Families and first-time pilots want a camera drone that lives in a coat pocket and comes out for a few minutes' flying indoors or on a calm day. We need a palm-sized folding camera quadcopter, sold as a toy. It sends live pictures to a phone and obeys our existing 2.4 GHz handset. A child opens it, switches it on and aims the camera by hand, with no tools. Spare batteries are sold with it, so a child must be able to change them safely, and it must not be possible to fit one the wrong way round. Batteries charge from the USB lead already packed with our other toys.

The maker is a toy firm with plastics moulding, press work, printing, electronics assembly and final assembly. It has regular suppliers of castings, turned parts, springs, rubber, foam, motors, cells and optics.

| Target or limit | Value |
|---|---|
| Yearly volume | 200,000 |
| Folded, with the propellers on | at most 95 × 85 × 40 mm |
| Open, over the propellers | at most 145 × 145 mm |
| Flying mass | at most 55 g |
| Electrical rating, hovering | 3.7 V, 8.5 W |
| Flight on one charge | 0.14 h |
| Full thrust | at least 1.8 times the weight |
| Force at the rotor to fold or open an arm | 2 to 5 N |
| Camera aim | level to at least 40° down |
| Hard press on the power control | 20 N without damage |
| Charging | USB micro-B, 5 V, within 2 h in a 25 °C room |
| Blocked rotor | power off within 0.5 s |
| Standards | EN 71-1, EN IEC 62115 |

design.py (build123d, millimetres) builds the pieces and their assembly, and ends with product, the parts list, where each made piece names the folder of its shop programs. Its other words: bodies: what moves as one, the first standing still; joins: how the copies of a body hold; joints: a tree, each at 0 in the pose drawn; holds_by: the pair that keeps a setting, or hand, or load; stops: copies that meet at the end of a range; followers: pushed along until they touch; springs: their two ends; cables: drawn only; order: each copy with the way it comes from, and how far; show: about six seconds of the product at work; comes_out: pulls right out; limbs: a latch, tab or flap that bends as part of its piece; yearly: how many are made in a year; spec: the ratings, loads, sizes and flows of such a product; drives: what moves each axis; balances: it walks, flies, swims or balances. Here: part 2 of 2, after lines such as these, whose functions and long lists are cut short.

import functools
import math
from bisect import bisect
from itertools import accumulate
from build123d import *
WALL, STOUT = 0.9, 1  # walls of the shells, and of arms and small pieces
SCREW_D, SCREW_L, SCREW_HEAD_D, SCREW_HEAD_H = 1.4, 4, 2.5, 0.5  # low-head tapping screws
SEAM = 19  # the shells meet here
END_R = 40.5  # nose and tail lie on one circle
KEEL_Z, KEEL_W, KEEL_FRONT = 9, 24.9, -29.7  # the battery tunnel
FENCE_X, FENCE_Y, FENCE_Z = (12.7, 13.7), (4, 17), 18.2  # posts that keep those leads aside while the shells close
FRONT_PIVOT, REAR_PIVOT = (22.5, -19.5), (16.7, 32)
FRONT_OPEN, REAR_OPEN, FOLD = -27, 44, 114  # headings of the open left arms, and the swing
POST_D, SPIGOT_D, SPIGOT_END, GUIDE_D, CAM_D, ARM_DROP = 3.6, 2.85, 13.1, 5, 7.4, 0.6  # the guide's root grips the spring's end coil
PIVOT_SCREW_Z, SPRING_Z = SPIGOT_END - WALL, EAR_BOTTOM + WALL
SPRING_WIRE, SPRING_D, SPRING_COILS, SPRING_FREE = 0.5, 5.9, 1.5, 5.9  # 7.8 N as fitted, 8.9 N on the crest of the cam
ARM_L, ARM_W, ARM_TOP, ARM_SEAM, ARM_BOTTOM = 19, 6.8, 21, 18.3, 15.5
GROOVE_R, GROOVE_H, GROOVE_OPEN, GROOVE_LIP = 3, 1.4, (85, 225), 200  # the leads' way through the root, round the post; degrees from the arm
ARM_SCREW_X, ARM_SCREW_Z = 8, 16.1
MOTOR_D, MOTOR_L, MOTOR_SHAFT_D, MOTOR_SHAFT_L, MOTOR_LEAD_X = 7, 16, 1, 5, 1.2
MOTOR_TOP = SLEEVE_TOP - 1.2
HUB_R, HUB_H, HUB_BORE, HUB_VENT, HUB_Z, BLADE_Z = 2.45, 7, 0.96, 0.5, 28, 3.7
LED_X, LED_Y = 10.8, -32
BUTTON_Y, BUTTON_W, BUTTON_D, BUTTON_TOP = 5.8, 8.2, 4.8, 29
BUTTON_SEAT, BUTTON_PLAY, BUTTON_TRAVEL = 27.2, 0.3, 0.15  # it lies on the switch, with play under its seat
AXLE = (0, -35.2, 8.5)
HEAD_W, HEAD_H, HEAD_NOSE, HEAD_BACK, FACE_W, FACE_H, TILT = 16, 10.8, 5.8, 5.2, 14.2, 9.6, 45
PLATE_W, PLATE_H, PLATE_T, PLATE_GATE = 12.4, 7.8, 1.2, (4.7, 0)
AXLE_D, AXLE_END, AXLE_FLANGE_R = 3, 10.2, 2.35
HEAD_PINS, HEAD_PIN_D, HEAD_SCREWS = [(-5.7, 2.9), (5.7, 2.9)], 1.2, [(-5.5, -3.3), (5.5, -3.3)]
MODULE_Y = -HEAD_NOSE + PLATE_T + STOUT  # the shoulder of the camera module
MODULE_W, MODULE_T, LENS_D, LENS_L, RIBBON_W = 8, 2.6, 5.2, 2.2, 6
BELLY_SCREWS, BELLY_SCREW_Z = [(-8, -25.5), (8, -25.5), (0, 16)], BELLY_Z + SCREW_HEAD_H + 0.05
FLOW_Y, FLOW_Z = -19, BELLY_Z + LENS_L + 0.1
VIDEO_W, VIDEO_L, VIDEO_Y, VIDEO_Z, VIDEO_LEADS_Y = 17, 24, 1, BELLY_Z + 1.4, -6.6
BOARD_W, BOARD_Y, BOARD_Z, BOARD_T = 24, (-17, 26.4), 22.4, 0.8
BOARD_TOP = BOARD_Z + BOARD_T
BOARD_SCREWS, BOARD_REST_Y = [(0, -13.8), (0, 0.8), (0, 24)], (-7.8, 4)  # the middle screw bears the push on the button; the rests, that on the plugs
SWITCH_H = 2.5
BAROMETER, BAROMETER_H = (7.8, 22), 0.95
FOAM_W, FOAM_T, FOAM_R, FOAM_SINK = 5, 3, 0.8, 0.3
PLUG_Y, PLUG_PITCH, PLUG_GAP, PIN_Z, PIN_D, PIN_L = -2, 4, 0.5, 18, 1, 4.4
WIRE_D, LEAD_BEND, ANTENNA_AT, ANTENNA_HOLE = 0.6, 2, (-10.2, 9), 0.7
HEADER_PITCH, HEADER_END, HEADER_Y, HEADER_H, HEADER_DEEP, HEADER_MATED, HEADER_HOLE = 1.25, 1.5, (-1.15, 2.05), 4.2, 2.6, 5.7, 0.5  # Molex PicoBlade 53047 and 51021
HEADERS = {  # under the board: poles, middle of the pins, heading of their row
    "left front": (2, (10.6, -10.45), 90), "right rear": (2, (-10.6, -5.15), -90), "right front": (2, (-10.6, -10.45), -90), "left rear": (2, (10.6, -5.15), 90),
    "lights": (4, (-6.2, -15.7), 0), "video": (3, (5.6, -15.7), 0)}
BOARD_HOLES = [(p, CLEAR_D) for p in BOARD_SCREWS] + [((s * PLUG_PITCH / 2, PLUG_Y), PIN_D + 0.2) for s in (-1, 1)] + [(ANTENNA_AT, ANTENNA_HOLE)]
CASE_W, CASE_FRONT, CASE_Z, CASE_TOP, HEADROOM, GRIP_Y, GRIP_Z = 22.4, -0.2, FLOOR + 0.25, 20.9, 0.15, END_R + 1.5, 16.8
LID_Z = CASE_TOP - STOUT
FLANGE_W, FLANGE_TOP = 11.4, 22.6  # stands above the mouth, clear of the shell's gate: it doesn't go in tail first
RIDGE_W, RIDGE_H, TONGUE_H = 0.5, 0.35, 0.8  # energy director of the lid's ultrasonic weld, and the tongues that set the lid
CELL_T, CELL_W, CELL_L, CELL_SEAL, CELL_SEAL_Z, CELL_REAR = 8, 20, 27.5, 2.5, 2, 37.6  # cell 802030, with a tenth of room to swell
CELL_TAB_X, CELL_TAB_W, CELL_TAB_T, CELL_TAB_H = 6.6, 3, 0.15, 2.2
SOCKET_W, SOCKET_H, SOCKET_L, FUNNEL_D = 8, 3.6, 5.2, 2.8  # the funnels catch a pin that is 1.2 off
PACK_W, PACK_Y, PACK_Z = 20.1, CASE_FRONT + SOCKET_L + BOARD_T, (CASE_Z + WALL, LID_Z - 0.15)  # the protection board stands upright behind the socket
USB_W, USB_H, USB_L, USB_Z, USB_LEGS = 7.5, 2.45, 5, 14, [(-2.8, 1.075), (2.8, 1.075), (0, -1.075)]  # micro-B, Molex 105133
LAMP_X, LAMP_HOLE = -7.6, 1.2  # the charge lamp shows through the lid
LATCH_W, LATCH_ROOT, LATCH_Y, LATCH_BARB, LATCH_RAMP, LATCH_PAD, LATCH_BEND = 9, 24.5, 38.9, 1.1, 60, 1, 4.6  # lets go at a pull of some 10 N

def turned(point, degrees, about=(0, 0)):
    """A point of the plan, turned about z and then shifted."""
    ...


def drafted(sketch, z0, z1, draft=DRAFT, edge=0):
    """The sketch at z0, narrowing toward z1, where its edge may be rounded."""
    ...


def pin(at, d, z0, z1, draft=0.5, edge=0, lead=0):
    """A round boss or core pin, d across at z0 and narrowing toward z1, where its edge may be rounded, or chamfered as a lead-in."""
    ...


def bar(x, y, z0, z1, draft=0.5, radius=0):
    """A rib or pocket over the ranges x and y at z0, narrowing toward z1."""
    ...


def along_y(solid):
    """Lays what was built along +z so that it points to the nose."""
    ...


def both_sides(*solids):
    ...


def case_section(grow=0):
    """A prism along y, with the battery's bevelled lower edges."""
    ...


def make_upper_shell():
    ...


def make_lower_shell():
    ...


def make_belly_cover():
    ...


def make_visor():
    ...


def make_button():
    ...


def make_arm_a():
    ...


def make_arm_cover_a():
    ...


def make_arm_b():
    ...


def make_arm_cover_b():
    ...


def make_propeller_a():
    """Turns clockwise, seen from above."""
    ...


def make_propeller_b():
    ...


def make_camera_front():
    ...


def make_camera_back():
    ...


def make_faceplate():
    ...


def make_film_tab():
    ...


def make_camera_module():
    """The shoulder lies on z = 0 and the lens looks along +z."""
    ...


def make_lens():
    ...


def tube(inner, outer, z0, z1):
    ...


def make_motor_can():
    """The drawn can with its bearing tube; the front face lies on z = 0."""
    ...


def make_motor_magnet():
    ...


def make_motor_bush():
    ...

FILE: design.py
def make_motor_end_cap():
    """With its two brushes."""
    with BuildPart() as cap:
        with Locations((0, 0, -MOTOR_L)):
            Cylinder(3.15, 1.2, align=(Align.CENTER, Align.CENTER, Align.MIN))
        with Locations((0, 0.95, -MOTOR_L + 1.2), (0, -0.95, -MOTOR_L + 1.2)):
            Box(3.6, 0.2, 1.3, align=(Align.CENTER, Align.CENTER, Align.MIN))
    return cap.part


def make_motor_shaft():
    with BuildPart() as shaft:
        with Locations((0, 0, MOTOR_SHAFT_L)):
            Cylinder(MOTOR_SHAFT_D / 2, MOTOR_SHAFT_L + MOTOR_L - 1.25, align=(Align.CENTER, Align.CENTER, Align.MAX))
        chamfer(shaft.edges().group_by(Axis.Z)[-1], 0.15)
    return shaft.part


def make_motor_winding():
    """The copper cup on its commutator."""
    with BuildPart() as winding:
        add([tube(5.3, 6, -12.8, -1), tube(MOTOR_SHAFT_D, 6, -12.8, -11.8), tube(MOTOR_SHAFT_D, 1.6, -14.5, -12)])
    return winding.part


# ---------------------------------------------------------------- electrics

def header_pins(name):
    """Where the pins of one of the HEADERS pass the board, pin 1 first."""
    poles, at, heading = HEADERS[name]
    return [turned((HEADER_PITCH * ((poles - 1) / 2 - k), 0), heading, at) for k in range(poles)]


def make_flight_board():
    with BuildPart() as board:
        with BuildSketch():
            with Locations((0, sum(BOARD_Y) / 2)):
                RectangleRounded(BOARD_W, BOARD_Y[1] - BOARD_Y[0], 1)
            for at, d in BOARD_HOLES + [(p, HEADER_HOLE) for name in HEADERS for p in header_pins(name)]:
                with Locations(at):
                    Circle(d / 2, mode=Mode.SUBTRACT)
        extrude(amount=BOARD_T)
    return board.part


def make_switch_body():
    with BuildPart() as body:
        Box(4.2, 3.2, 1.8, align=(Align.CENTER, Align.CENTER, Align.MIN))
        with Locations((0, 0, 1.8)):
            Hole(1.05, 0.6 + BUTTON_TRAVEL)
    return body.part


def make_switch_plunger():
    with BuildPart() as plunger:
        with Locations((0, 0, 1.2)):
            Cylinder(1, SWITCH_H - 1.2, align=(Align.CENTER, Align.CENTER, Align.MIN))
    return plunger.part


def make_barometer():
    with BuildPart() as sensor:
        Box(2.5, 2, BAROMETER_H, align=(Align.CENTER, Align.CENTER, Align.MIN))
        with Locations((0.6, 0, BAROMETER_H)):
            Hole(0.15, 0.2)
    return sensor.part


def make_barometer_pad():
    """Open-cell foam, stuck into the upper shell; its bare face presses on the sensor, so that the port stays open."""
    with BuildPart() as pad:
        with BuildSketch():
            RectangleRounded(FOAM_W, FOAM_W, FOAM_R)
        extrude(amount=FOAM_T)
    return pad.part


def header_plan(poles, wall=0):
    """With a wall, the socket's pocket and the plug's nose, keyed by a rib on one side."""
    with BuildSketch() as plan:
        with Locations((0, sum(HEADER_Y) / 2)):
            Rectangle((poles - 1) * HEADER_PITCH + 2 * (HEADER_END - wall), HEADER_Y[1] - HEADER_Y[0] - 2 * wall)
        if wall:
            with Locations((0, HEADER_Y[1] - wall)):
                Rectangle(0.8, wall)
    return plan.sketch


def make_lead_socket(poles):
    """Origin on the board's underside, amid the pins."""
    with BuildPart() as socket:
        extrude(header_plan(poles), amount=-HEADER_H)
        extrude(Plane.XY.offset(-HEADER_H) * header_plan(poles, 0.5), amount=HEADER_DEEP, mode=Mode.SUBTRACT)
        with GridLocations(HEADER_PITCH, 0, poles, 1):
            Cylinder(HEADER_HOLE / 2 - 0.07, BOARD_T + 0.8, align=(Align.CENTER, Align.CENTER, Align.MIN))
    return socket.part


def make_lead_plug(poles):
    """As it sits in its socket, a hundredth tight."""
    with BuildPart() as plug:
        extrude(Plane.XY.offset(-HEADER_MATED) * header_plan(poles, 0.49), amount=HEADER_MATED - HEADER_H + HEADER_DEEP)
        chamfer(plug.edges().group_by(Axis.Z)[-1], 0.15)
        extrude(Plane.XY.offset(-HEADER_MATED) * header_plan(poles), amount=0.8)
    return plug.part


def make_light():
    """LED, 3 mm."""
    with BuildPart() as led:
        Cylinder(1.5, 5.15, align=(Align.CENTER, Align.CENTER, Align.MIN))
        fillet(led.edges().group_by(Axis.Z)[-1], 1.45)
        Cylinder(1.9, 1, align=(Align.CENTER, Align.CENTER, Align.MIN))
        with Locations((-1.27, 0, 0), (1.27, 0, 0)):
            Box(0.5, 0.5, 4, align=(Align.CENTER, Align.CENTER, Align.MAX))
    return led.part


def make_video_board():
    with BuildPart() as board:
        with BuildSketch():
            RectangleRounded(VIDEO_W, VIDEO_L, 1)
        extrude(amount=BOARD_T)
        for x, y, width, length, high in ((0, 1, 6, 6, 0.9), (-3.8, 7.5, 5, 4, 1.4), (4, 7.5, 3.2, 2.5, 0.8), (5.3, 1, 1.6, 3, 1.1), (-4.2, -10.5, 7.4, 3, 1), (4.2, -10.5, 7.4, 3, 1)):
            with Locations((x, y, BOARD_T)):  # Wi-Fi chip, memory, crystal, regulator, two ribbon sockets
                Box(width, length, high, align=(Align.CENTER, Align.CENTER, Align.MIN))
    return board.part


def make_plug_pin():
    """Origin on the board's underside; the pin points to the tail."""
    drop = BOARD_Z - PIN_Z
    with BuildPart() as contact:
        with BuildLine(Plane.YZ):
            FilletPolyline((0, BOARD_T + 0.7), (0, -drop), (CASE_FRONT - PLUG_Y + PIN_L, -drop), radius=0.8)
        with BuildSketch(Plane.XY.offset(BOARD_T + 0.7)):
            Circle(PIN_D / 2)
        sweep()
        chamfer(contact.edges().group_by(Axis.Y)[-1], 0.3)
    return contact.part


def make_plug_body():
    with BuildPart() as body:
        with Locations((0, -1.6, 0)):
            Box(SOCKET_W, CASE_FRONT - PLUG_GAP - PLUG_Y + 1.6, BOARD_Z - PIN_Z + 1.5, align=(Align.CENTER, Align.MIN, Align.MAX))
        with GridLocations(PLUG_PITCH, 0, 2, 1):
            add(make_plug_pin(), mode=Mode.SUBTRACT)
    return body.part


def make_socket_body():
    """Origin amid its mouth, which has a funnel for each pin."""
    with BuildPart() as body:
        Box(SOCKET_W, SOCKET_L, SOCKET_H, align=(Align.CENTER, Align.MIN, Align.CENTER))
        for x in (-PLUG_PITCH / 2, PLUG_PITCH / 2):
            add([along_y(pin((x, 0), FUNNEL_D, 0, -1, 41)), along_y(pin((x, 0), 1.8, -1, -SOCKET_L, 0))], mode=Mode.SUBTRACT)
    return body.part


def make_socket_contact():
    """A spring sleeve behind the funnel, with a tail through the protection board."""
    with BuildPart() as contact:
        add([along_y(pin((0, 0), 1.8, -1, -SOCKET_L, 0)), along_y(pin((0, 0), PIN_D, -SOCKET_L, -SOCKET_L - BOARD_T - 0.6, 0))])
        add(along_y(pin((0, 0), PIN_D, 0, -PIN_L - 0.3, 0)), mode=Mode.SUBTRACT)
    return contact.part


def make_charge_socket():
    """USB micro-B, upright on the board at z = 0."""
    with BuildPart() as socket:
        with BuildSketch() as shell:
            Rectangle(USB_W, USB_H)
            chamfer(shell.vertices().group_by(Axis.Y)[0], 0.9)
        extrude(amount=USB_L)
        with BuildSketch(Plane.XY.offset(USB_L)):
            offset(shell.sketch_local, amount=-0.3, kind=Kind.INTERSECTION)
            with Locations((0, 0.35)):  # the tongue with its five contacts
                Rectangle(5, 0.6, mode=Mode.SUBTRACT)
        extrude(amount=-3.5, mode=Mode.SUBTRACT)
        with Locations(*USB_LEGS):
            Box(0.9, 0.25, BOARD_T + 0.3, align=(Align.CENTER, Align.CENTER, Align.MAX))
    return socket.part


def make_cell():
    with BuildPart() as cell:
        Box(CELL_W, CELL_L, CELL_T, align=(Align.CENTER, Align.MAX, Align.MIN))
        fillet(cell.edges().filter_by(Axis.Y), 2)
        fillet(cell.faces().sort_by(Axis.Y)[-1].edges(), 0.8)
        with Locations((0, -CELL_L, CELL_SEAL_Z)):  # the seal, from which the tabs come
            Box(CELL_W - 1, CELL_SEAL, 0.4, align=(Align.CENTER, Align.MAX, Align.CENTER))
    return cell.part


def make_cell_tab():
    """From the seal's edge, bent up onto the back of the protection board."""
    reach = CELL_REAR - CELL_L - CELL_SEAL - PACK_Y - CELL_TAB_T / 2
    with BuildPart() as tab:
        with BuildSketch(Plane.YZ):
            with BuildLine():
                FilletPolyline((0, 0), (-reach, 0), (-reach, CELL_TAB_H), radius=0.4)
            trace(line_width=CELL_TAB_T)
        extrude(amount=CELL_TAB_W / 2, both=True)
    return tab.part


def pack_outline():
    """Of the protection board, in x and height; its lower corners follow the case's bevels."""
    side = [(PACK_W / 2 - 1.4, PACK_Z[0]), (PACK_W / 2, PACK_Z[0] + 1.4), (PACK_W / 2, PACK_Z[1])]
    return side + [(-x, z) for x, z in reversed(side)]


def make_protection_board():
    """It protects the cell, charges it from USB and carries both sockets."""
    with BuildPart() as board:
        with BuildSketch():
            Polygon(*pack_outline(), align=None)
            with Locations((0, PIN_Z)), GridLocations(PLUG_PITCH, 0, 2, 1):
                Circle(PIN_D / 2 + 0.1, mode=Mode.SUBTRACT)
            for x, y in USB_LEGS:
                with Locations((x, USB_Z + y)):
                    SlotOverall(1.2 if x else 1.6, 0.5, mode=Mode.SUBTRACT)
        extrude(amount=BOARD_T)
    return board.part


def case_plan(inset=0):
    with BuildSketch() as plan:
        with Locations((0, CASE_FRONT + inset)):
            Rectangle(CASE_W - 2 * inset, 50, align=(Align.CENTER, Align.MIN))
        Circle(END_R - 0.1 - inset, mode=Mode.INTERSECT)
        fillet(plan.vertices(), 1.4 - inset if inset < 1.2 else 0.3)
    return plan.sketch


def socket_notch():
    """For both sockets."""
    return bar((-SOCKET_W / 2 - 0.3, SOCKET_W / 2 + 0.3), (CASE_FRONT - 1, CASE_FRONT + 1.7), LID_Z, USB_Z - USB_H / 2 - 0.15, 3)


def pack_stop(z, way):
    """One on the floor and one on the lid back the middle of the protection board against the push of a plug."""
    return bar((-1.5, 1.5), (PACK_Y + 0.05, PACK_Y + 1.2), z, z + way * TONGUE_H, 5)


def grip_block(inset=0):
    """The rear wall steps in round the grip's recess."""
    half = LATCH_W / 2 + 1.1 - inset
    return bar((-half, half), (LATCH_Y - 1.1 + inset, END_R + 1), CASE_Z, CASE_TOP)


@functools.cache
def make_battery_tray():
    with BuildPart() as tray:
        add(drafted(case_plan(), LID_Z, CASE_Z, 0.5, 0.6) & case_section())
        add(bar((-FLANGE_W / 2, FLANGE_W / 2), (LATCH_Y, GRIP_Y), LID_Z, GRIP_Z, 1, 0.6))
        add([(drafted(case_plan(WALL), LID_Z, CASE_Z + WALL, 0.5) & case_section(-WALL)) - grip_block(), socket_notch()], mode=Mode.SUBTRACT)
        for rear, top in ((END_R + 2, GRIP_Z), (GRIP_Y - 1, LID_Z - 1)):  # the latch catches at the foot of this recess, a fingernail behind the lip at its head
            add(bar((-LATCH_W / 2, LATCH_W / 2), (LATCH_Y, rear), CASE_Z, top), mode=Mode.SUBTRACT)
        for y in (PACK_Y - BOARD_T - 1.05, PACK_Y + 0.05):  # the protection board slides in between these ribs
            add(both_sides(bar((PACK_W / 2 - 0.7, CASE_W / 2 - 0.5), (y, y + 1), CASE_Z + 0.5, LID_Z - 0.8) & case_section(-WALL / 2)))
        add(pack_stop(PACK_Z[0], 1))
    return tray.part


def make_battery_lid():
    with BuildPart() as tongues:  # one in each corner sets it in the tray
        add(drafted(case_plan(WALL + 0.03), LID_Z, LID_Z - TONGUE_H, 3))
        add(drafted(case_plan(2 * WALL + 0.15), LID_Z - TONGUE_H, LID_Z, 3), mode=Mode.SUBTRACT)
        add([bar(x, y, LID_Z - 1, LID_Z, 3) for x, y in (((-7, 7), (-5, 45)), ((-15, 15), (CASE_FRONT + 3.2, CELL_REAR - 2)))], mode=Mode.SUBTRACT)
    with BuildPart() as lid:
        add(drafted(case_plan(), LID_Z, CASE_TOP, 2, 0.4))
        add(bar((-FLANGE_W / 2, FLANGE_W / 2), (LATCH_Y, GRIP_Y - 0.3), LID_Z, CASE_TOP, 1))
        add(bar((-FLANGE_W / 2, FLANGE_W / 2), (GRIP_Y - 1.1, GRIP_Y), LID_Z, FLANGE_TOP, 1))
        add([tongues.part, pack_stop(LID_Z, -1)])
        add(pin((LAMP_X, PACK_Y - BOARD_T - 1), LAMP_HOLE, LID_Z, CASE_TOP + 0.1, 2), mode=Mode.SUBTRACT)
        add(weld_ridge())
    return lid.part


def weld_ridge():
    """A ridge of 60 degrees over the middle of the tray's rim, into which the weld melts it; broken at the sockets' notch."""
    with BuildPart() as ridge:
        add(drafted(case_plan((WALL - RIDGE_W) / 2), LID_Z, LID_Z - RIDGE_H, 30))
        add(drafted(case_plan((WALL + RIDGE_W) / 2 - RIDGE_H * math.tan(math.radians(30))), LID_Z - RIDGE_H, LID_Z, 30), mode=Mode.SUBTRACT)
        add(socket_notch(), mode=Mode.SUBTRACT)
    return ridge.part


def make_screw():
    """Tapping screw with a low pan head and a blunt tip."""
    shank, head = SCREW_D / 2, SCREW_HEAD_D / 2
    with BuildPart() as screw:
        with BuildSketch(Plane.XZ):
            Polygon((0, -SCREW_L), (shank - 0.2, -SCREW_L), (shank, 0.3 - SCREW_L), (shank, 0), (head, 0), (head, SCREW_HEAD_H - 0.2), (head - 0.3, SCREW_HEAD_H), (0, SCREW_HEAD_H), align=None)
        revolve(axis=Axis.Z)
        with Locations((0, 0, SCREW_HEAD_H)):
            Box(1.4, 0.35, 0.7, mode=Mode.SUBTRACT)
            Box(0.35, 1.4, 0.7, mode=Mode.SUBTRACT)
    return screw.part


def make_pivot_spring():
    return tube(SPRING_D - 2 * SPRING_WIRE, SPRING_D, 0, ARM_BOTTOM - SPRING_Z)


def make_friction_ring():
    """Soft silicone, squeezed by a fifth between flange and cheek: the pair holds the tilt with some 7 mN m."""
    with BuildPart() as ring:
        Torus(AXLE_D / 2 + 0.5, 0.5)
    return ring.part


# ---------------------------------------------------------------- the pose

ARMS = [("left front", FRONT_PIVOT, FRONT_OPEN, "A", -74),
        ("right rear", (-REAR_PIVOT[0], REAR_PIVOT[1]), 180 - REAR_OPEN + FOLD, "A", -15),
        ("right front", (-FRONT_PIVOT[0], FRONT_PIVOT[1]), 180 - FRONT_OPEN - FOLD, "B", -14),
        ("left rear", REAR_PIVOT, REAR_OPEN - FOLD, "B", -24)]
ARM_PLACES = [Location((*pivot, 0), (0, 0, heading)) for _, pivot, heading, _, _ in ARMS]
ROTORS = [turned((ARM_L, 0), heading, pivot) for _, pivot, heading, _, _ in ARMS]

if __name__ == "__main__":
    motors = [place * Pos(ARM_L, 0, MOTOR_TOP) for place in ARM_PLACES]
    hubs = [Location((*at, HUB_Z), (0, 0, arm[4])) for at, arm in zip(ROTORS, ARMS)]
    head = Location(AXLE)
    front_module = head * Location((0, MODULE_Y, 0), (90, 0, 0))
    flow_module = Location((0, FLOW_Y, FLOW_Z), (180, 0, 0))
    upward = Rot(180, 0, 0)  # the screws of body and arms are driven from below
    screw, can, magnet, bush, end_cap = make_screw(), make_motor_can(), make_motor_magnet(), make_motor_bush(), make_motor_end_cap()
    shaft, winding, module, lens = make_motor_shaft(), make_motor_winding(), make_camera_module(), make_lens()
    arm_b, cover_b, propeller_b, plug_pin, contact = make_arm_b(), make_arm_cover_b(), make_propeller_b(), make_plug_pin(), make_socket_contact()
    spring, ring, light, tab, motor_socket, motor_plug = make_pivot_spring(), make_friction_ring(), make_light(), make_cell_tab(), make_lead_socket(2), make_lead_plug(2)
    headers = {name: Location((*at, BOARD_Z), (0, 0, heading)) for name, (_, at, heading) in HEADERS.items()}
    assembly = Compound(children=[
        Location() * make_upper_shell(),  # Upper shell-1
        Location() * make_lower_shell(),  # Lower shell-1
        Location() * make_belly_cover(),  # Belly cover-1
        Location() * make_visor(),  # Visor-1
        Location((0, BUTTON_Y, 0)) * make_button(),  # Power button-1
        *[place * make_arm_a() for place in ARM_PLACES[:2]],  # Arm A
        *[place * arm_b for place in ARM_PLACES[2:]],  # Arm B
        *[place * make_arm_cover_a() for place in ARM_PLACES[:2]],  # Arm cover A
        *[place * cover_b for place in ARM_PLACES[2:]],  # Arm cover B
        *[place * make_propeller_a() for place in hubs[:2]],  # Propeller A
        *[place * propeller_b for place in hubs[2:]],  # Propeller B
        *[place * can for place in motors],  # Motor can
        *[place * magnet for place in motors],  # Motor magnet
        *[place * Pos(0, 0, z) * bush for place in motors for z in (-1, -11.5)],  # Motor bush
        *[place * end_cap for place in motors],  # Motor end cap
        *[place * shaft for place in motors],  # Motor shaft
        *[place * winding for place in motors],  # Motor winding
        *[place * Pos(0, 0, SPRING_Z) * spring for place in ARM_PLACES],  # Pivot spring
        *[place * Pos(ARM_SCREW_X, 0, ARM_SCREW_Z) * upward * screw for place in ARM_PLACES],  # Arm screw
        *[place * Pos(0, 0, PIVOT_SCREW_Z) * upward * screw for place in ARM_PLACES],  # Pivot screw
        *[Pos(*at, BOARD_Z) * upward * screw for at in BOARD_SCREWS],  # Board screw
        *[Pos(*at, BELLY_SCREW_Z) * upward * screw for at in BELLY_SCREWS],  # Belly screw
        *[head * Location((x, STOUT, z), (-90, 0, 0)) * screw for x, z in HEAD_SCREWS],  # Camera screw
        head * make_camera_front(),  # Camera front-1
        head * make_camera_back(),  # Camera back-1
        head * Location((0, PLATE_T - HEAD_NOSE, 0), (90, 0, 0)) * make_faceplate(),  # Faceplate-1
        head * Location((0.6 - PLATE_W / 2, -HEAD_NOSE, -PLATE_H / 2 - 0.6), (90, 0, 0)) * make_film_tab(),  # Film tab-1
        front_module * module,  # Front camera-1
        front_module * Pos(0, 0, LENS_L - 1.2) * lens,  # Front lens-1
        flow_module * module,  # Downward camera-1
        flow_module * Pos(0, 0, LENS_L - 1.2) * lens,  # Downward lens-1
        *[head * Location((s * (HEAD_W / 2 + 0.5), 0, 0), (0, 90, 0)) * ring for s in (-1, 1)],  # Friction ring
        Location((0, 0, BOARD_Z)) * make_flight_board(),  # Flight board-1
        Location((0, BUTTON_Y, BOARD_TOP)) * make_switch_body(),  # Power switch-1
        Location((0, BUTTON_Y, BOARD_TOP)) * make_switch_plunger(),  # Switch plunger-1
        Location((*BAROMETER, BOARD_TOP)) * make_barometer(),  # Barometer-1
        Location((*BAROMETER, BOARD_TOP + BAROMETER_H - FOAM_SINK)) * make_barometer_pad(),  # Barometer pad-1
        *[headers[arm[0]] * motor_socket for arm in ARMS],  # Motor socket
        *[headers[arm[0]] * motor_plug for arm in ARMS],  # Motor plug
        headers["lights"] * make_lead_socket(HEADERS["lights"][0]),  # Light socket-1
        headers["lights"] * make_lead_plug(HEADERS["lights"][0]),  # Light plug-1
        headers["video"] * make_lead_socket(HEADERS["video"][0]),  # Video socket-1
        headers["video"] * make_lead_plug(HEADERS["video"][0]),  # Video plug-1
        Location((0, VIDEO_Y, VIDEO_Z)) * make_video_board(),  # Video board-1
        *[Location((x, LED_Y, SEAM), (90, 0, 0)) * light for x in (LED_X, -LED_X)],  # Light
        Location((0, PLUG_Y, BOARD_Z)) * make_plug_body(),  # Battery plug-1
        *[Location((s * PLUG_PITCH / 2, PLUG_Y, BOARD_Z)) * plug_pin for s in (-1, 1)],  # Plug pin
        Location() * make_battery_tray(),  # Battery tray-1
        Location() * make_battery_lid(),  # Battery lid-1
        Location((0, CASE_FRONT, PIN_Z)) * make_socket_body(),  # Battery socket-1
        *[Location((s * PLUG_PITCH / 2, CASE_FRONT, PIN_Z)) * contact for s in (-1, 1)],  # Socket contact
        Location((0, CELL_REAR, CASE_Z + WALL)) * make_cell(),  # Cell-1
        *[Location((s * CELL_TAB_X, CELL_REAR - CELL_L - CELL_SEAL, CASE_Z + WALL + CELL_SEAL_Z)) * tab for s in (-1, 1)],  # Cell tab
        Location((0, PACK_Y, 0), (90, 0, 0)) * make_protection_board(),  # Protection board-1
        Location((0, PACK_Y - BOARD_T, USB_Z), (90, 0, 0)) * make_charge_socket(),  # Charge socket-1
    ])

# ---------------------------------------------------------------- the product

GREY = "#c9c7c2 plastic"
MOTOR = "brushed coreless drone motor 7 x 16, shaft 1, 3.7 V, 46000 rpm"
SCREW = {"bought": "precision tapping screw 1.4 x 4, cross recess, low pan head 2.5 x 0.5", "material": "steel", "finish": "zinc steel",
         "threads": [{"male": True, "d": SCREW_D, "pitch": -0.45, "from": [0, 0, 0], "to": [0, 0, -SCREW_L]}]}
CELL = "lithium polymer pouch cell 802030, 3.7 V, 0.4 Ah, 20C, with solder tabs"
CAMERA = "camera module 8 x 8 with lens and ribbon, 110 degrees"
FLOW_CAMERA = "camera module 8 x 8 with lens and ribbon, for optical flow"
SWITCH = "tactile switch PTS810, 4.2 x 3.2 x 2.5, surface mount, 1.6 N"
PLUG = "battery plug, 2 poles, pitch 4, right angle, 7 A"
SOCKET = "battery socket, 2 poles, pitch 4, 7 A"


def moulded(name, material="ABS", finish=GREY):
    return {name: {"folder": name.lower().replace(" ", "_"), "material": material, "finish": finish}}

def picoblade(name, poles, socket_grams, plug_grams):
    return {f"{name} socket": {"bought": f"Molex PicoBlade header 53047-0{poles}10, {poles} poles", "material": "PA66", "finish": "white plastic", "grams": socket_grams},
            f"{name} plug": {"bought": f"Molex PicoBlade plug 51021-0{poles}00, {poles} poles, crimped to its leads", "material": "PA66", "finish": "white plastic", "grams": plug_grams}}


UP, DOWN, FORWARD, BACK = (0, 0, 1), (0, 0, -1), (0, -1, 0), (0, 1, 0)
bodies, joints, springs, followers, stops, joins, drives, cables, arm_groups = {"frame": ["Upper shell-1"]}, [], [], [], [], [], [], [], []
FLIGHT, PARKED, landing = 2160, {"front": 36, "rear": 12}, {}  # turn of the rotors in flight; angle from arm to blade for folding
NUDGE = -14  # the right rear blade is turned aside before its arm opens
OPEN = {"right rear fold.turn": FOLD, "right front fold.turn": FOLD, "left rear fold.turn": FOLD}
# Nothing locks one joint against another: FIRST and OPEN only give the order in which the blades clear each other
FIRST = {"left front": {"left rear fold.turn": FOLD}, "right rear": {"right rear rotor": NUDGE}, "right front": {"right rear fold.turn": FOLD}, "left rear": {}}


def into_plug(pole, way):
    """A lead that runs along `way` under a plug turns up into it."""
    mouth = BOARD_Z - HEADER_MATED
    return [["frame", (pole[0] - LEAD_BEND * way[0], pole[1] - LEAD_BEND * way[1], mouth - LEAD_BEND), way], ["frame", (*pole, mouth), UP]]


def motor_lead(name, pivot, heading, hand, side, pole):
    """From the end cap through the cup and the arm, round the post and on to the plug; side is 1 for the upper lead, -1 for the lower."""
    sense, outward, level = 1 if hand == "A" else -1, math.copysign(1, pivot[0]), ARM_SEAM + GROOVE_H / 2 + side * 0.33
    bottom, lane, wrap = MOTOR_TOP - MOTOR_L, side * MOTOR_LEAD_X, GROOVE_R - WIRE_D / 2 - 0.05
    way = [((ARM_L, lane, bottom), DOWN), ((ARM_L - 2, lane, bottom - 2), (-1, 0, 0)), ((13.6, lane, bottom + 0.4), UP), ((13.6, lane / 2 - 0.9, level - 2.4), (0, -0.2, 1)),
           ((11, -1.85, level), (-1, -0.1, 0)), ((ARM_SCREW_X, -1.95, level), (-1, 0, 0)), ((3.4, -1.6, level), (-1, 0, 0))]
    way += [(turned((wrap, 0, level), a), turned((0, -1, 0), a)) for a in (295, 265)]
    through = [[f"{name} arm", turned((x, sense * y, z), heading, pivot), turned((u, sense * v, w), heading)] for (x, y, z), (u, v, w) in way]
    leaves = heading + sense * (GROOVE_OPEN[1] - 3 - (0 if name == "left front" else FOLD))
    through += [["frame", turned((wrap, 0, level), a, pivot), turned((0, -sense, 0), a)] for a in (leaves + sense * 35, leaves)]
    if "rear" in name:  # between the bay's wall and the skin
        run = [((13.3, 26.5, level), FORWARD), *(((FENCE_X[1] + 0.6, y, level), FORWARD) for y in reversed(FENCE_Y)), ((13.6, -0.3, level - 2), (-0.4, -0.7, -0.7))]
    else:
        run = [((19.4, -18.3, level), (-0.35, 1, 0)), ((16.9, -16.4, level), (-1, 0.05, 0)), ((13.2, -15.8 + side * 0.3, level - 1.6), (-0.8, 0.3, -0.7))]
    through += [["frame", (outward * x, y, z), (outward * u, v, w)] for (x, y, z), (u, v, w) in run]
    return through + into_plug(pole, (-outward * 0.6, -0.8, 0) if "rear" in name else (-outward * 0.3, 0.95, 0))


for k, (name, pivot, heading, hand, blade) in enumerate(ARMS):
    n, m, sense = k + 1, k % 2 + 1, 1 if hand == "A" else -1
    arm, cover, propeller, is_open = f"Arm {hand}-{m}", f"Arm cover {hand}-{m}", f"Propeller {hand}-{m}", name == "left front"
    stator = [f"Motor can-{n}", f"Motor magnet-{n}", f"Motor bush-{2 * n - 1}", f"Motor bush-{2 * n}", f"Motor end cap-{n}"]
    rotor = [f"Motor shaft-{n}", f"Motor winding-{n}"]
    bodies[f"{name} arm"], bodies[f"{name} propeller"] = [arm, cover, f"Arm screw-{n}", *stator], [*rotor, propeller]
    up = sense if is_open else -sense  # the arm turns on its post, and sinks against the spring while its teeth ride over the cam
    joints += [{"name": f"{name} fold", "type": "turn-slide", "on": "frame", "moves": f"{name} arm", "at": [*pivot, ARM_SEAM], "axis": [0, 0, up],
                "range": {"turn": [0, FOLD], "slide": sorted([0, -up * ARM_DROP])}, "holds_by": [arm, "Upper shell-1"], **({"after": FIRST[name]} if FIRST[name] else {})},
               {"name": f"{name} rotor", "type": "hinge", "on": f"{name} arm", "moves": f"{name} propeller", "at": [*ROTORS[k], MOTOR_TOP], "axis": [0, 0, -sense],
                **({} if is_open else {"after": OPEN})}]
    stops += [{"joint": f"{name} fold.turn", "at": at, "between": [cover, "Lower shell-1"]} for at in (0, FOLD)]
    followers.append({"joint": f"{name} fold.slide", "between": [arm, "Upper shell-1"], "toward": up})
    springs.append({"copy": f"Pivot spring-{n}", "from": ["frame", [*pivot, SPRING_Z]], "to": [f"{name} arm", [*pivot, ARM_BOTTOM]]})
    landing[f"{name} rotor"] = FLIGHT + sense * (blade - heading - math.copysign(PARKED[name.split()[1]], pivot[0])) % 180
    joins += [[stator[0], arm, "press"], [propeller, rotor[0], "press"], [f"Motor socket-{n}", "Flight board-1", "solder"], [f"Motor plug-{n}", f"Motor socket-{n}", "press"]]
    drives.append({"joint": f"{name} rotor", "by": [stator[0], rotor[0]], "rated": 0.0006, "peak": 0.00115, "speed": 171000})  # it hovers at 20,000 rpm, and lifts twice its weight at 28,500
    for side, pole, colour in zip((1, -1), header_pins(name)[::sense], ("red", "blue") if hand == "A" else ("white", "black")):
        cables.append({"d": WIRE_D, "finish": f"{colour} plastic", "through": motor_lead(name, pivot, heading, hand, side, pole)})
    arm_groups.append({"group": name, "steps": [{"put": [arm]}, {"put": stator + rotor, "from": DOWN, "travel": 22}, {"put": [cover], "from": DOWN, "travel": 12},
                                                {"put": [f"Arm screw-{n}"], "from": DOWN, "travel": 8}]})

for x, pole, colour in zip((LED_X + 1.27, LED_X - 1.27, 1.27 - LED_X, -1.27 - LED_X), header_pins("lights"), ("red", "black", "black", "red")):
    across = [["frame", ((x + pole[0]) / 2, x / 4 - 24.5, SEAM - 2), (-1, 0.25, -0.25)]] if x > 0 else []
    cables.append({"d": WIRE_D, "finish": f"{colour} plastic", "through": [["frame", (x, LED_Y + 4, SEAM), BACK], *across, *into_plug(pole, BACK)]})
for x, pole, colour in zip((2, 0, -2), header_pins("video"), ("red", "black", "yellow")):
    cables.append({"d": WIRE_D, "finish": f"{colour} plastic", "through": [["frame", (x, VIDEO_LEADS_Y, VIDEO_Z + BOARD_T), UP], *into_plug(pole, FORWARD)]})
RIBBON_Y, RIBBON_Z = VIDEO_Y - VIDEO_L / 2, VIDEO_Z + BOARD_T + 0.5
cables += [
    {"d": 0.2, "finish": "orange plastic", "through": [  # ribbon of the front camera
        ["camera", (0, AXLE[1] + MODULE_Y + MODULE_T, AXLE[2] - 0.3), BACK], ["camera", (0, AXLE[1] + HEAD_BACK, AXLE[2] - 0.3), BACK],
        ["frame", (0, -25.8, 10.4), (0, 1, 0.7)], ["frame", (1, FLOW_Y, 12), BACK], ["frame", (3.8, -13.4, 9.6), (0.2, 0.6, -1)], ["frame", (4.2, RIBBON_Y, RIBBON_Z), BACK]]},
    {"d": 0.2, "finish": "orange plastic", "through": [  # ribbon of the downward camera
        ["frame", (-2.5, FLOW_Y + MODULE_W / 2, FLOW_Z + MODULE_T - 0.5), BACK], ["frame", (-4.2, RIBBON_Y, RIBBON_Z), BACK]]},
    {"d": 0.5, "finish": "grey plastic", "through": [  # Wi-Fi antenna, 31 mm; its end is free
        ["frame", (-4.8, VIDEO_LEADS_Y, VIDEO_Z + BOARD_T), UP], ["frame", (-4.8, -10.5, 12.5), FORWARD], ["frame", (-1.5, -24, 14.5), (0.2, -1, 0.3)], ["frame", (0, -33, 18), FORWARD]]},
    {"d": 0.5, "finish": "white plastic", "through": [  # antenna of the control radio, 31 mm
        ["frame", (*ANTENNA_AT, BOARD_TOP), UP], ["frame", (-9.6, 6.8, BOARD_TOP + 2.1), FORWARD], ["frame", (-8.5, -20, BOARD_TOP + 2.1), FORWARD]]}]

bodies["camera"] = ["Camera front-1", "Camera back-1", "Faceplate-1", "Film tab-1", "Front camera-1", "Front lens-1", "Camera screw-1", "Camera screw-2", "Friction ring-1", "Friction ring-2"]
bodies["button"], bodies["plunger"] = ["Power button-1"], ["Switch plunger-1"]
bodies["battery"] = ["Battery tray-1", "Battery lid-1", "Battery socket-1", "Socket contact-1", "Socket contact-2", "Cell-1", "Cell tab-1", "Cell tab-2", "Protection board-1", "Charge socket-1"]

product = {
    "name": "Mini folding camera quadcopter (toy drone)",
    "yearly": 200000,
    "pieces": {
        **moulded("Upper shell"), **moulded("Lower shell"), **moulded("Belly cover"), **moulded("Power button"),
        **moulded("Visor", "PC", "#0b0b0d plastic"),  # smoked; the lights shine through
        **moulded("Arm A"), **moulded("Arm B"), **moulded("Arm cover A"), **moulded("Arm cover B"),
        **moulded("Propeller A", "PP", "#2a2a2c plastic"), **moulded("Propeller B", "PP", "#2a2a2c plastic"),
        **moulded("Camera front"), **moulded("Camera back"), **moulded("Faceplate", "PC", "#0b0b0d plastic"),
        **moulded("Battery tray"), **moulded("Battery lid"),
        "Pivot spring": {"folder": "pivot_spring", "material": "spring steel", "finish": "steel"},
        "Film tab": {"folder": "film_tab", "material": "PET", "finish": "#12794a plastic"},
        "Barometer pad": {"folder": "barometer_pad", "material": "foam", "finish": "dark grey foam"},
        "Flight board": {"folder": "flight_board", "material": "FR4", "finish": "green"},
        "Protection board": {"folder": "protection_board", "material": "FR4", "finish": "green"},
        "Motor can": {"bought": MOTOR, "material": "steel, nickel plated", "finish": "nickel", "grams": 1.05},
        "Motor magnet": {"bought": MOTOR, "material": "neodymium", "finish": "steel", "grams": 0.9},
        "Motor bush": {"bought": MOTOR, "material": "sintered bronze", "finish": "bronze", "grams": 0.02},
        "Motor end cap": {"bought": MOTOR, "material": "PA6", "finish": "white plastic", "grams": 0.06},
        "Motor shaft": {"bought": MOTOR, "material": "stainless steel", "finish": "steel", "grams": 0.14},
        "Motor winding": {"bought": MOTOR, "material": "copper", "finish": "copper", "grams": 0.4},
        "Arm screw": SCREW, "Pivot screw": SCREW, "Board screw": SCREW, "Belly screw": SCREW, "Camera screw": SCREW,
        "Front camera": {"bought": CAMERA, "material": "plastic", "finish": "#1c1c20 plastic", "grams": 0.3},
        "Front lens": {"bought": CAMERA, "material": "acrylic", "finish": "clear", "grams": 0.01},
        "Downward camera": {"bought": FLOW_CAMERA, "material": "plastic", "finish": "#1c1c20 plastic", "grams": 0.3},
        "Downward lens": {"bought": FLOW_CAMERA, "material": "acrylic", "finish": "clear", "grams": 0.01},
        "Friction ring": {"bought": "ORING 3x1", "material": "silicone"},  # 40 Shore A
        **picoblade("Motor", 2, 0.055, 0.03), **picoblade("Video", 3, 0.07, 0.045), **picoblade("Light", 4, 0.09, 0.055),
        "Power switch": {"bought": SWITCH, "material": "plastic", "finish": "steel", "grams": 0.05},
        "Switch plunger": {"bought": SWITCH, "material": "plastic", "finish": "black plastic", "grams": 0.01},
        "Barometer": {"bought": "pressure sensor BMP280, LGA-8, 2.5 x 2 x 0.95", "material": "steel", "finish": "steel", "grams": 0.01},
        "Video board": {"bought": "Wi-Fi video module for two cameras, 2.4 GHz, 3.7 V, 0.6 W", "material": "FR4", "finish": "#15304f plastic", "grams": 1.1},
        "Light": {"bought": "LED 3", "finish": "clear"},
        "Battery plug": {"bought": PLUG, "material": "PA6", "finish": "black plastic", "grams": 0.15},
        "Plug pin": {"bought": PLUG, "material": "brass", "finish": "gold", "grams": 0.09},
        "Battery socket": {"bought": SOCKET, "material": "PA6", "finish": "black plastic", "grams": 0.15},
        "Socket contact": {"bought": SOCKET, "material": "phosphor bronze", "finish": "gold", "grams": 0.06},
        "Cell": {"bought": CELL, "material": "foil pouch, lithium polymer", "finish": "silver foil", "grams": 9.5},
        "Cell tab": {"bought": CELL, "material": "nickel", "finish": "nickel", "grams": 0.012},
        "Charge socket": {"bought": "USB micro-B socket, upright, Molex 105133-0001", "material": "stainless steel", "finish": "steel", "grams": 0.2},
    },
    "balances": True,
    "bodies": bodies,
    "joins": joins + [
        ["Front camera-1", "Camera front-1", "glue"], ["Faceplate-1", "Camera front-1", "glue"], ["Film tab-1", "Faceplate-1", "glue"],
        ["Light-1", "Visor-1", "glue"], ["Light-2", "Visor-1", "glue"], ["Front lens-1", "Front camera-1", "glue"], ["Downward lens-1", "Downward camera-1", "glue"],
        ["Power switch-1", "Flight board-1", "solder"], ["Plug pin-1", "Flight board-1", "solder"], ["Plug pin-2", "Flight board-1", "solder"],
        ["Barometer-1", "Flight board-1", "solder"], ["Barometer pad-1", "Upper shell-1", "glue"],
        *([f"{name} socket-1", "Flight board-1", "solder"] for name in ("Light", "Video")), *([f"{name} plug-1", f"{name} socket-1", "press"] for name in ("Light", "Video")),
        ["Video board-1", "Belly cover-1", "glue"], ["Downward camera-1", "Belly cover-1", "glue"],
        *([copy, "Protection board-1", "solder"] for copy in ("Cell tab-1", "Cell tab-2", "Socket contact-1", "Socket contact-2", "Charge socket-1")),
        ["Cell-1", "Battery tray-1", "glue"], ["Battery lid-1", "Battery tray-1", "weld"]],  # the weld is ultrasonic
    "joints": joints + [
        {"name": "camera tilt", "type": "hinge", "on": "frame", "moves": "camera", "at": AXLE, "axis": [1, 0, 0], "range": [0, TILT], "holds_by": ["Friction ring-1", "Belly cover-1"]},
        {"name": "power button", "type": "slide", "on": "frame", "moves": "button", "at": [0, BUTTON_Y, BUTTON_SEAT], "axis": DOWN, "range": [-BUTTON_PLAY, BUTTON_TRAVEL], "holds_by": "hand"},
        {"name": "switch travel", "type": "slide", "on": "frame", "moves": "plunger", "at": [0, BUTTON_Y, BOARD_TOP + SWITCH_H], "axis": DOWN, "range": [0, BUTTON_TRAVEL]},
        {"name": "battery slide", "type": "slide", "on": "frame", "moves": "battery", "at": [0, 20, PIN_Z], "axis": BACK, "range": [0, 42], "comes_out": True,
         "holds_by": ["Lower shell-1", "Battery tray-1"]}],
    "limbs": [{"name": "battery latch", "of": "Lower shell-1", "box": [[-LATCH_W / 2 - 0.4, LATCH_ROOT + 0.5, KEEL_Z - LATCH_PAD - 0.2], [LATCH_W / 2 + 0.4, GRIP_Y + 0.2, CASE_Z + LATCH_BARB + 0.2]],
                       "at": [0, LATCH_ROOT + 0.5, KEEL_Z], "axis": [-1, 0, 0], "range": [0, LATCH_BEND]}],
    "followers": followers + [{"joint": "battery latch", "between": ["battery latch", "Battery tray-1"], "toward": -1},
                              {"joint": "switch travel", "between": ["Switch plunger-1", "Power button-1"], "toward": -1}],  # the switch's own dome lifts the button
    "springs": springs,
    "stops": stops + [
        {"joint": "camera tilt", "at": 0, "between": ["Camera back-1", "Belly cover-1"]},
        {"joint": "camera tilt", "at": TILT, "between": ["Camera back-1", "Lower shell-1"]},
        {"joint": "power button", "at": -BUTTON_PLAY, "between": ["Power button-1", "Upper shell-1"]},
        {"joint": "switch travel", "at": BUTTON_TRAVEL, "between": ["Switch plunger-1", "Power switch-1"]},
        {"joint": "battery slide", "at": 0, "between": ["Battery tray-1", "Lower shell-1"]}],
    "drives": drives,
    # Rails. VBAT: 3.7 V from the cell through its protection board, socket and plug; 2.3 A in hover, 6.7 A at full throttle.
    #     The protection board cuts it off at about 12 A; the controller ramps the throttle so that the cell gives 8 A at most.
    #   VMOT: VBAT through the flight board's shunt, for the four motors.
    #   +3V0: from the flight board's regulator, 40 mA, for controller, inertial sensor, barometer, current amplifier and radio.
    #   VCAM: VBAT through a switch on the flight board, 0.2 A, for the lights, and for the video board and its two cameras.
    #   VBUS: 5 V from a USB lead, with the battery taken out. The protection board charges the cell with 0.3 A to 4.2 V, from 0 to 45 C by its thermistor.
    # Each motor (0.8 A in hover, 1.6 A at most) hangs between VMOT and its own MOSFET on two leads through its arm, and a keyed plug.
    # A blocked one draws 4.2 A: the controller reads that at the shunt and turns all four off within 0.2 s, as the handset's stop key does.
    # The two lights (7 mA each) share a plug; the video board's plug has VCAM, ground and a serial line; each camera has a ribbon.
    # Folding winds 5 mm of each motor lead onto the post; with the arm open it lies slack inside the body, the rear ones behind the bay's walls.
    "cables": cables,
    "order": [  # the aircraft is built on its back
        {"put": ["Upper shell-1"]},
        {"put": ["Power button-1", "Barometer pad-1"], "from": DOWN, "travel": 16},
        {"group": "board", "steps": [{"put": ["Flight board-1"]}, {"put": ["Power switch-1", "Switch plunger-1", "Barometer-1"], "from": UP, "travel": 5},  # reflowed with its other parts
                                     {"put": ["Battery plug-1", "Plug pin-1", "Plug pin-2"], "from": DOWN, "travel": 5},
                                     {"put": [*(f"Motor socket-{n}" for n in (1, 2, 3, 4)), "Light socket-1", "Video socket-1"], "from": DOWN, "travel": 5}]},
        {"put": ["@board"], "from": DOWN, "travel": 16},
        {"put": [f"Board screw-{n}" for n in (1, 2, 3)], "from": DOWN, "travel": 14},
        {"group": "visor", "steps": [{"put": ["Visor-1"]}, {"put": ["Light-1", "Light-2"], "from": BACK, "travel": 8}]},
        {"put": ["@visor"], "from": DOWN, "travel": 10},
        *[step for group in arm_groups for step in (group, {"put": ["@" + group["group"]], "from": DOWN, "travel": 24})],
        {"put": [*(f"Motor plug-{n}" for n in (1, 2, 3, 4)), "Light plug-1"], "from": DOWN, "travel": 8},
        {"group": "lower", "steps": [{"put": ["Lower shell-1"]}, {"put": [f"Pivot spring-{n}" for n in (1, 2, 3, 4)], "from": UP, "travel": 10}]},  # they stick on their guides
        {"put": ["@lower"], "from": DOWN, "travel": 22},
        {"put": [f"Pivot screw-{n}" for n in (1, 2, 3, 4)], "from": DOWN, "travel": 20},
        {"group": "head", "steps": [{"put": ["Camera front-1"]}, {"put": ["Front camera-1", "Front lens-1"], "from": BACK, "travel": 10},
                                    {"put": ["Camera back-1"], "from": BACK, "travel": 8}, {"put": ["Camera screw-1", "Camera screw-2"], "from": BACK, "travel": 10},
                                    {"put": ["Faceplate-1"], "from": FORWARD, "travel": 4}, {"put": ["Film tab-1"], "from": FORWARD, "travel": 3},
                                    {"put": ["Friction ring-1"], "from": [-1, 0, 0], "travel": 5}, {"put": ["Friction ring-2"], "from": [1, 0, 0], "travel": 5}]},
        {"group": "belly", "steps": [{"put": ["Belly cover-1"]}, {"put": ["Video board-1"], "from": UP, "travel": 8},
                                     {"put": ["Downward camera-1", "Downward lens-1"], "from": UP, "travel": 10}, {"put": ["@head"], "from": UP, "travel": 13}]},
        {"put": ["Video plug-1"], "from": DOWN, "travel": 14},  # through the opening in the floor
        {"put": ["@belly"], "from": DOWN, "travel": 16},
        {"put": [f"Belly screw-{n}" for n in (1, 2, 3)], "from": DOWN, "travel": 12},
        {"group": "pack", "steps": [{"put": ["Protection board-1"]}, {"put": ["Charge socket-1"], "from": FORWARD, "travel": 5},
                                    {"put": ["Battery socket-1", "Socket contact-1", "Socket contact-2"], "from": FORWARD, "travel": 5},
                                    {"put": ["Cell-1", "Cell tab-1", "Cell tab-2"], "from": BACK, "travel": 5}]},
        {"group": "battery", "steps": [{"put": ["Battery tray-1"]}, {"put": ["@pack"], "from": UP, "travel": 12}, {"put": ["Battery lid-1"], "from": UP, "travel": 6}]},
        {"put": ["@battery"], "from": BACK, "travel": 44},
        {"put": ["Propeller A-1", "Propeller A-2", "Propeller B-1", "Propeller B-2"], "from": UP, "travel": 10}],
    "show": [
        {"move": {"right rear rotor": NUDGE}, "seconds": 0.2}, {"move": {"right rear fold.turn": FOLD, "left rear fold.turn": FOLD}, "seconds": 0.7},
        {"move": {"right front fold.turn": FOLD}, "seconds": 0.6}, {"move": {"power button": BUTTON_TRAVEL}, "seconds": 0.15},
        {"move": {"power button": 0}, "light": True, "seconds": 0.15}, {"move": {"camera tilt": TILT}, "seconds": 0.5},
        {"move": dict.fromkeys(landing, FLIGHT), "seconds": 2.4, "steady": True}, {"move": {**landing, "camera tilt": 0}, "seconds": 0.4},
        {"move": {"left front fold.turn": FOLD, "right front fold.turn": 0}, "seconds": 0.7}, {"move": {"left rear fold.turn": 0, "right rear fold.turn": 0}, "seconds": 0.7}],
    "spec": {"grams": 41, "volts": 3.7, "watts": 8.5, "run_hours": 0.14, "use": "toy"},
}
